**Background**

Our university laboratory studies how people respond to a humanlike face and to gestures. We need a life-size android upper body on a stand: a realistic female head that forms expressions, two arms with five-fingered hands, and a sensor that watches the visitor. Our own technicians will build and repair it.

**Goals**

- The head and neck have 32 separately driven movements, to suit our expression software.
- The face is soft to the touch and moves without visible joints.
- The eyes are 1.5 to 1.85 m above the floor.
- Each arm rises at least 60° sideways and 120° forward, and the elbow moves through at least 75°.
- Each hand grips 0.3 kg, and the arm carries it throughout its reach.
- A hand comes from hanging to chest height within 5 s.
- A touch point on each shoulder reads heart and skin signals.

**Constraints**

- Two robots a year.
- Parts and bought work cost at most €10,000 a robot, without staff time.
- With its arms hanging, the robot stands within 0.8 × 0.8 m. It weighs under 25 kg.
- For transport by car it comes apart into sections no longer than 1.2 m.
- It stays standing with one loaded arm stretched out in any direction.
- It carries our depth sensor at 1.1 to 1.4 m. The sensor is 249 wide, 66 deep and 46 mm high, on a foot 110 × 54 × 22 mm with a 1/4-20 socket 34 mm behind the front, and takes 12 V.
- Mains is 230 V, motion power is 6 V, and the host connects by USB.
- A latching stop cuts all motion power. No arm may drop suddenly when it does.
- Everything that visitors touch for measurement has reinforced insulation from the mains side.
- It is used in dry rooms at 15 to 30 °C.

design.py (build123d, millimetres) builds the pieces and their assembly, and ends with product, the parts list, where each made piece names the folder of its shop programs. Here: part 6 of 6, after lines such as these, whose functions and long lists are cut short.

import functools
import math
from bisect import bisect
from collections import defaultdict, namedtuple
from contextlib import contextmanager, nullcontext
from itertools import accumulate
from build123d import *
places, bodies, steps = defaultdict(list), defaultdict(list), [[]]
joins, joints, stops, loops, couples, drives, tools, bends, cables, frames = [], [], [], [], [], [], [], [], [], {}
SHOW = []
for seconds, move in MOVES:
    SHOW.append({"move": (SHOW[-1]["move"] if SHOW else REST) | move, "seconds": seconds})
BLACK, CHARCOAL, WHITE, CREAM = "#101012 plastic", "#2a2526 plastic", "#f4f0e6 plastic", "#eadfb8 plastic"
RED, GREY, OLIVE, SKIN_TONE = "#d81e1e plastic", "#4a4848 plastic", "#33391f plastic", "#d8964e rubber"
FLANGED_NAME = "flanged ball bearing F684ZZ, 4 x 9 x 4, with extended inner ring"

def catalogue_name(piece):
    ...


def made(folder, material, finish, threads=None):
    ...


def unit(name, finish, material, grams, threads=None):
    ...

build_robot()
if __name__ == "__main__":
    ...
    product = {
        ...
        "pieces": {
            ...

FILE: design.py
            "Right swing lid": made("right_swing_lid", "ABS", OLIVE),
            "Swing flange": made("swing_flange", "ABS", OLIVE),
            "Twist flange": made("twist_flange", "ABS", OLIVE),
            "Left twist lid": made("left_twist_lid", "ABS", RED),
            "Right twist lid": made("right_twist_lid", "ABS", GREY),
            "Shoulder plate": made("shoulder_plate", "ABS", WHITE),
            "Shoulder strap": made("shoulder_strap", "ABS", WHITE),
            "Arm side": made("arm_side", "ABS", WHITE),
            "Arm spacer": made("arm_spacer", "ABS", WHITE),
            "Pot gear": made("pot_gear", "ABS", WHITE),
            "Front cover": made("front_cover", "ABS", WHITE),
            "Rear cover": made("rear_cover", "ABS", WHITE),
            "Elbow fork": made("elbow_fork", "ABS", RED),
            "Forearm shell": made("forearm_shell", "ABS", CHARCOAL),
            "Forearm cover": made("forearm_cover", "ABS", CHARCOAL),
            "Right forearm cover": made("right_forearm_cover", "ABS", CHARCOAL),
            "Wrist housing": made("wrist_housing", "ABS", CHARCOAL),
            "Wrist cap": made("wrist_cap", "ABS", CHARCOAL),
            "Wrist fork": made("wrist_fork", "ABS", CHARCOAL),
            "Servo bed": made("servo_bed", "ABS", CHARCOAL),
            "Tensioner": made("tensioner", "ABS", WHITE),
            "Pulley": made("pulley", "ABS", WHITE),
            "Wrist pinion": made("wrist_pinion", "PA12", WHITE),
            "Wrist gear": made("wrist_gear", "ABS", WHITE),
            "Thrust washer": unit("PTFE washer 22.4 x 30 x 1", WHITE, "PTFE", 0.7),
            "Left palm": made("left_palm", "ABS", WHITE),
            "Right palm": made("right_palm", "ABS", WHITE),
            "Left hand cover": made("left_hand_cover", "ABS", WHITE),
            "Right hand cover": made("right_hand_cover", "ABS", WHITE),
            "Palm wing": made("palm_wing", "ABS", WHITE),
            "Thumb base": made("thumb_base", "ABS", WHITE),
            "Right palm wing": made("right_palm_wing", "ABS", WHITE),
            "Right thumb base": made("right_thumb_base", "ABS", WHITE),
            "Thumb middle": made("thumb_middle", "ABS", WHITE),
            "Thumb tip": made("thumb_tip", "ABS", WHITE),
            "Finger base": made("finger_base", "ABS", WHITE),
            "Finger middle": made("finger_middle", "ABS", WHITE),
            "Finger tip": made("finger_tip", "ABS", WHITE),
            "Little base": made("little_base", "ABS", WHITE),
            "Little middle": made("little_middle", "ABS", WHITE),
            "Little tip": made("little_tip", "ABS", WHITE),
            "Bearing plate": made("bearing_plate", "aluminium 6061-T6", "aluminium"),
            "Neck shaft": made("neck_shaft", "aluminium 6061-T6", "aluminium"),
            "Neck cross": made("neck_cross", "aluminium 6061-T6", "aluminium"),
            "Front yoke": made("front_yoke", "aluminium 5052-H32", "aluminium"),
            "Rear yoke": made("rear_yoke", "aluminium 5052-H32", "aluminium"),
            "Neck link": made("neck_link", "aluminium 5052-H32", "aluminium"),
            "Outer ring 6801": {"bought": "BEARING 6801"},
            "Inner ring 6801": {"bought": "BEARING 6801"},
            "Outer ring 684": unit(FLANGED_NAME, "steel", "bearing steel 100Cr6", 0.8),
            "Inner ring 684": unit(FLANGED_NAME, "steel", "bearing steel 100Cr6", 0.4),
            "Clip": {"bought": "DIN6799 9"},
            "Post": made("post", "stainless steel 303", "steel"),
            "Head post": made("head_post", "stainless steel 303", "steel"),
            "Neck coupling": made("neck_coupling", "PA12", "#4a4640 plastic"),
            "Tilt rod": unit("M3 rod with two ball links, 32 between centres", "steel", "stainless steel 304", 4),
            "Lower nod rod": unit("M3 rod with two ball links, 45 between centres", "steel", "stainless steel 304", 4),
            "Upper nod rod": unit("M3 rod with two ball links, 35 between centres", "steel", "stainless steel 304", 4),
            "Insert M4": {"bought": "INSERT M4x6"},
            "Skull": made("skull", "PA12", "#4a4640 plastic"),
            "Skull base": made("skull_base", "PA12", "#4a4640 plastic"),
            "Eye bracket": made("eye_bracket", "PA12", "#4a4640 plastic"),
            "Eye frame": made("eye_frame", "PA12", "#4a4640 plastic"),
            "Eye link": made("eye_link", "PA12", "#4a4640 plastic"),
            "Tilt link": made("tilt_link", "PA12", "#4a4640 plastic"),
            "Jaw link": made("jaw_link", "PA12", "#4a4640 plastic"),
            "Jaw": made("jaw", "PA12", "#4a4640 plastic"),
            "Face deck": made("face_deck", "PA12", "#d9b44a plastic"),
            "Rear frame": made("rear_frame", "PA12", "#12306e plastic"),
            "Eyeball": made("eyeball", "resin", "#efe8da plastic"),
            "Iris": made("iris", "resin", "#40609c plastic"),
            "Pupil": made("pupil", "resin", BLACK),
            "Eye camera": unit("USB micro camera 5 mm, 5 V 0.1 A", BLACK, "PC", 0.4),
            "Dental arch": made("dental_arch", "resin", "#efe8da plastic"),
            "Upper lids": made("upper_lids", "resin", SKIN_TONE),
            "Lower lids": made("lower_lids", "resin", SKIN_TONE),
            "Skin": made("skin", "silicone", SKIN_TONE),
            "Skin anchor": made("skin_anchor", "PA12", WHITE),
            "Left brow": unit("lace eyebrow, left", "#3a1c12 plastic", "PA6", 0.2),
            "Left lashes": unit("strip of false eyelashes, left", "#1c100c plastic", "PA6", 0.1),
            "Right brow": unit("lace eyebrow, right", "#3a1c12 plastic", "PA6", 0.2),
            "Right lashes": unit("strip of false eyelashes, right", "#1c100c plastic", "PA6", 0.1),
            **{piece: {"bought": catalogue_name(piece), "finish": "zinc steel"} for piece in places if " " in piece and catalogue_name(piece)},
        },
        "bodies": dict(bodies),
        "joins": joins,
        "joints": joints,
        "stops": stops,
        "loops": loops,
        "couples": couples,
        "drives": drives,
        "tools": tools,
        "bends": bends,
        # 6 V 120 A, bench supply: two feeds a pole to the main board; the thin leads on the red plugs are its remote sense.
        # Stall currents: giant servo 6 A, standard and neck 2.5, micro 0.7. That is 39 A an arm and 30 A for the head, 108 A in all.
        # The main board has a fuse (40 A an arm, 30 A for the head) and two 80 A relays in series in each branch; a red and a black lead on an XT60 go to the arms' and the head's boards.
        # The stop button has two contacts, each on two wires, and each drops one relay of every pair. The microcontroller reads the point between the relays and each branch;
        # after a welded contact it lights the fault lamp and keeps all coils off.
        # The second relay, dropped by the button, a blown fuse or lost mains, shorts its servos' rail, and the motors brake:
        # the side lift and the neck sink slowly, while the worms and the elbow's screw hold by themselves. A reversed supply pulls no relay in. There are no other brakes, and no fans.
        # 5 V, 0.25 A: a regulator on each board, for the microcontroller and the pulse drivers.
        # Isolated 5 V, 0.2 A: the heart and skin amplifiers (grey cables from the two touch patches) float on the main board, behind a converter and an optocoupler with reinforced insulation.
        # I2C, three black cables from the main board: to each arm board, and to the head's two boards in a chain.
        # Arm boards: lift, swing, twist and elbow on keyed 10 A plugs, five finger servos and wrist on 3 A plugs, a flat three-core lead each; the last seven share the loom through the upper arm's eye.
        # Every servo has a resettable fuse of its own: for a giant servo it holds 2.6 A and trips at 5.2, for the others it holds 1.1 A and trips at 2.2.
        # The potentiometers of lift, swing, twist and elbow each have three wires to their servo's amplifier.
        # Upper head board: 14 skin drives and both eyes. Lower head board: 8 skin drives, gaze, both lids, jaw and the four neck servos.
        # 12 V 2.7 A, plug-in supply: to the sensor adapter, and on to the depth sensor by its own cable.
        # The adapter's hub takes the USB leads of the main board and of the right eye's camera (5 V), and leads on to the host's plug.
        # The pale lines carry no current: 20 finger tendons, and 22 skin cords in their sheaths.
        "cables": cables,
        "order": steps[0],
        "show": SHOW,
        "spec": {"grams": 18500, "volts": 6},
    }
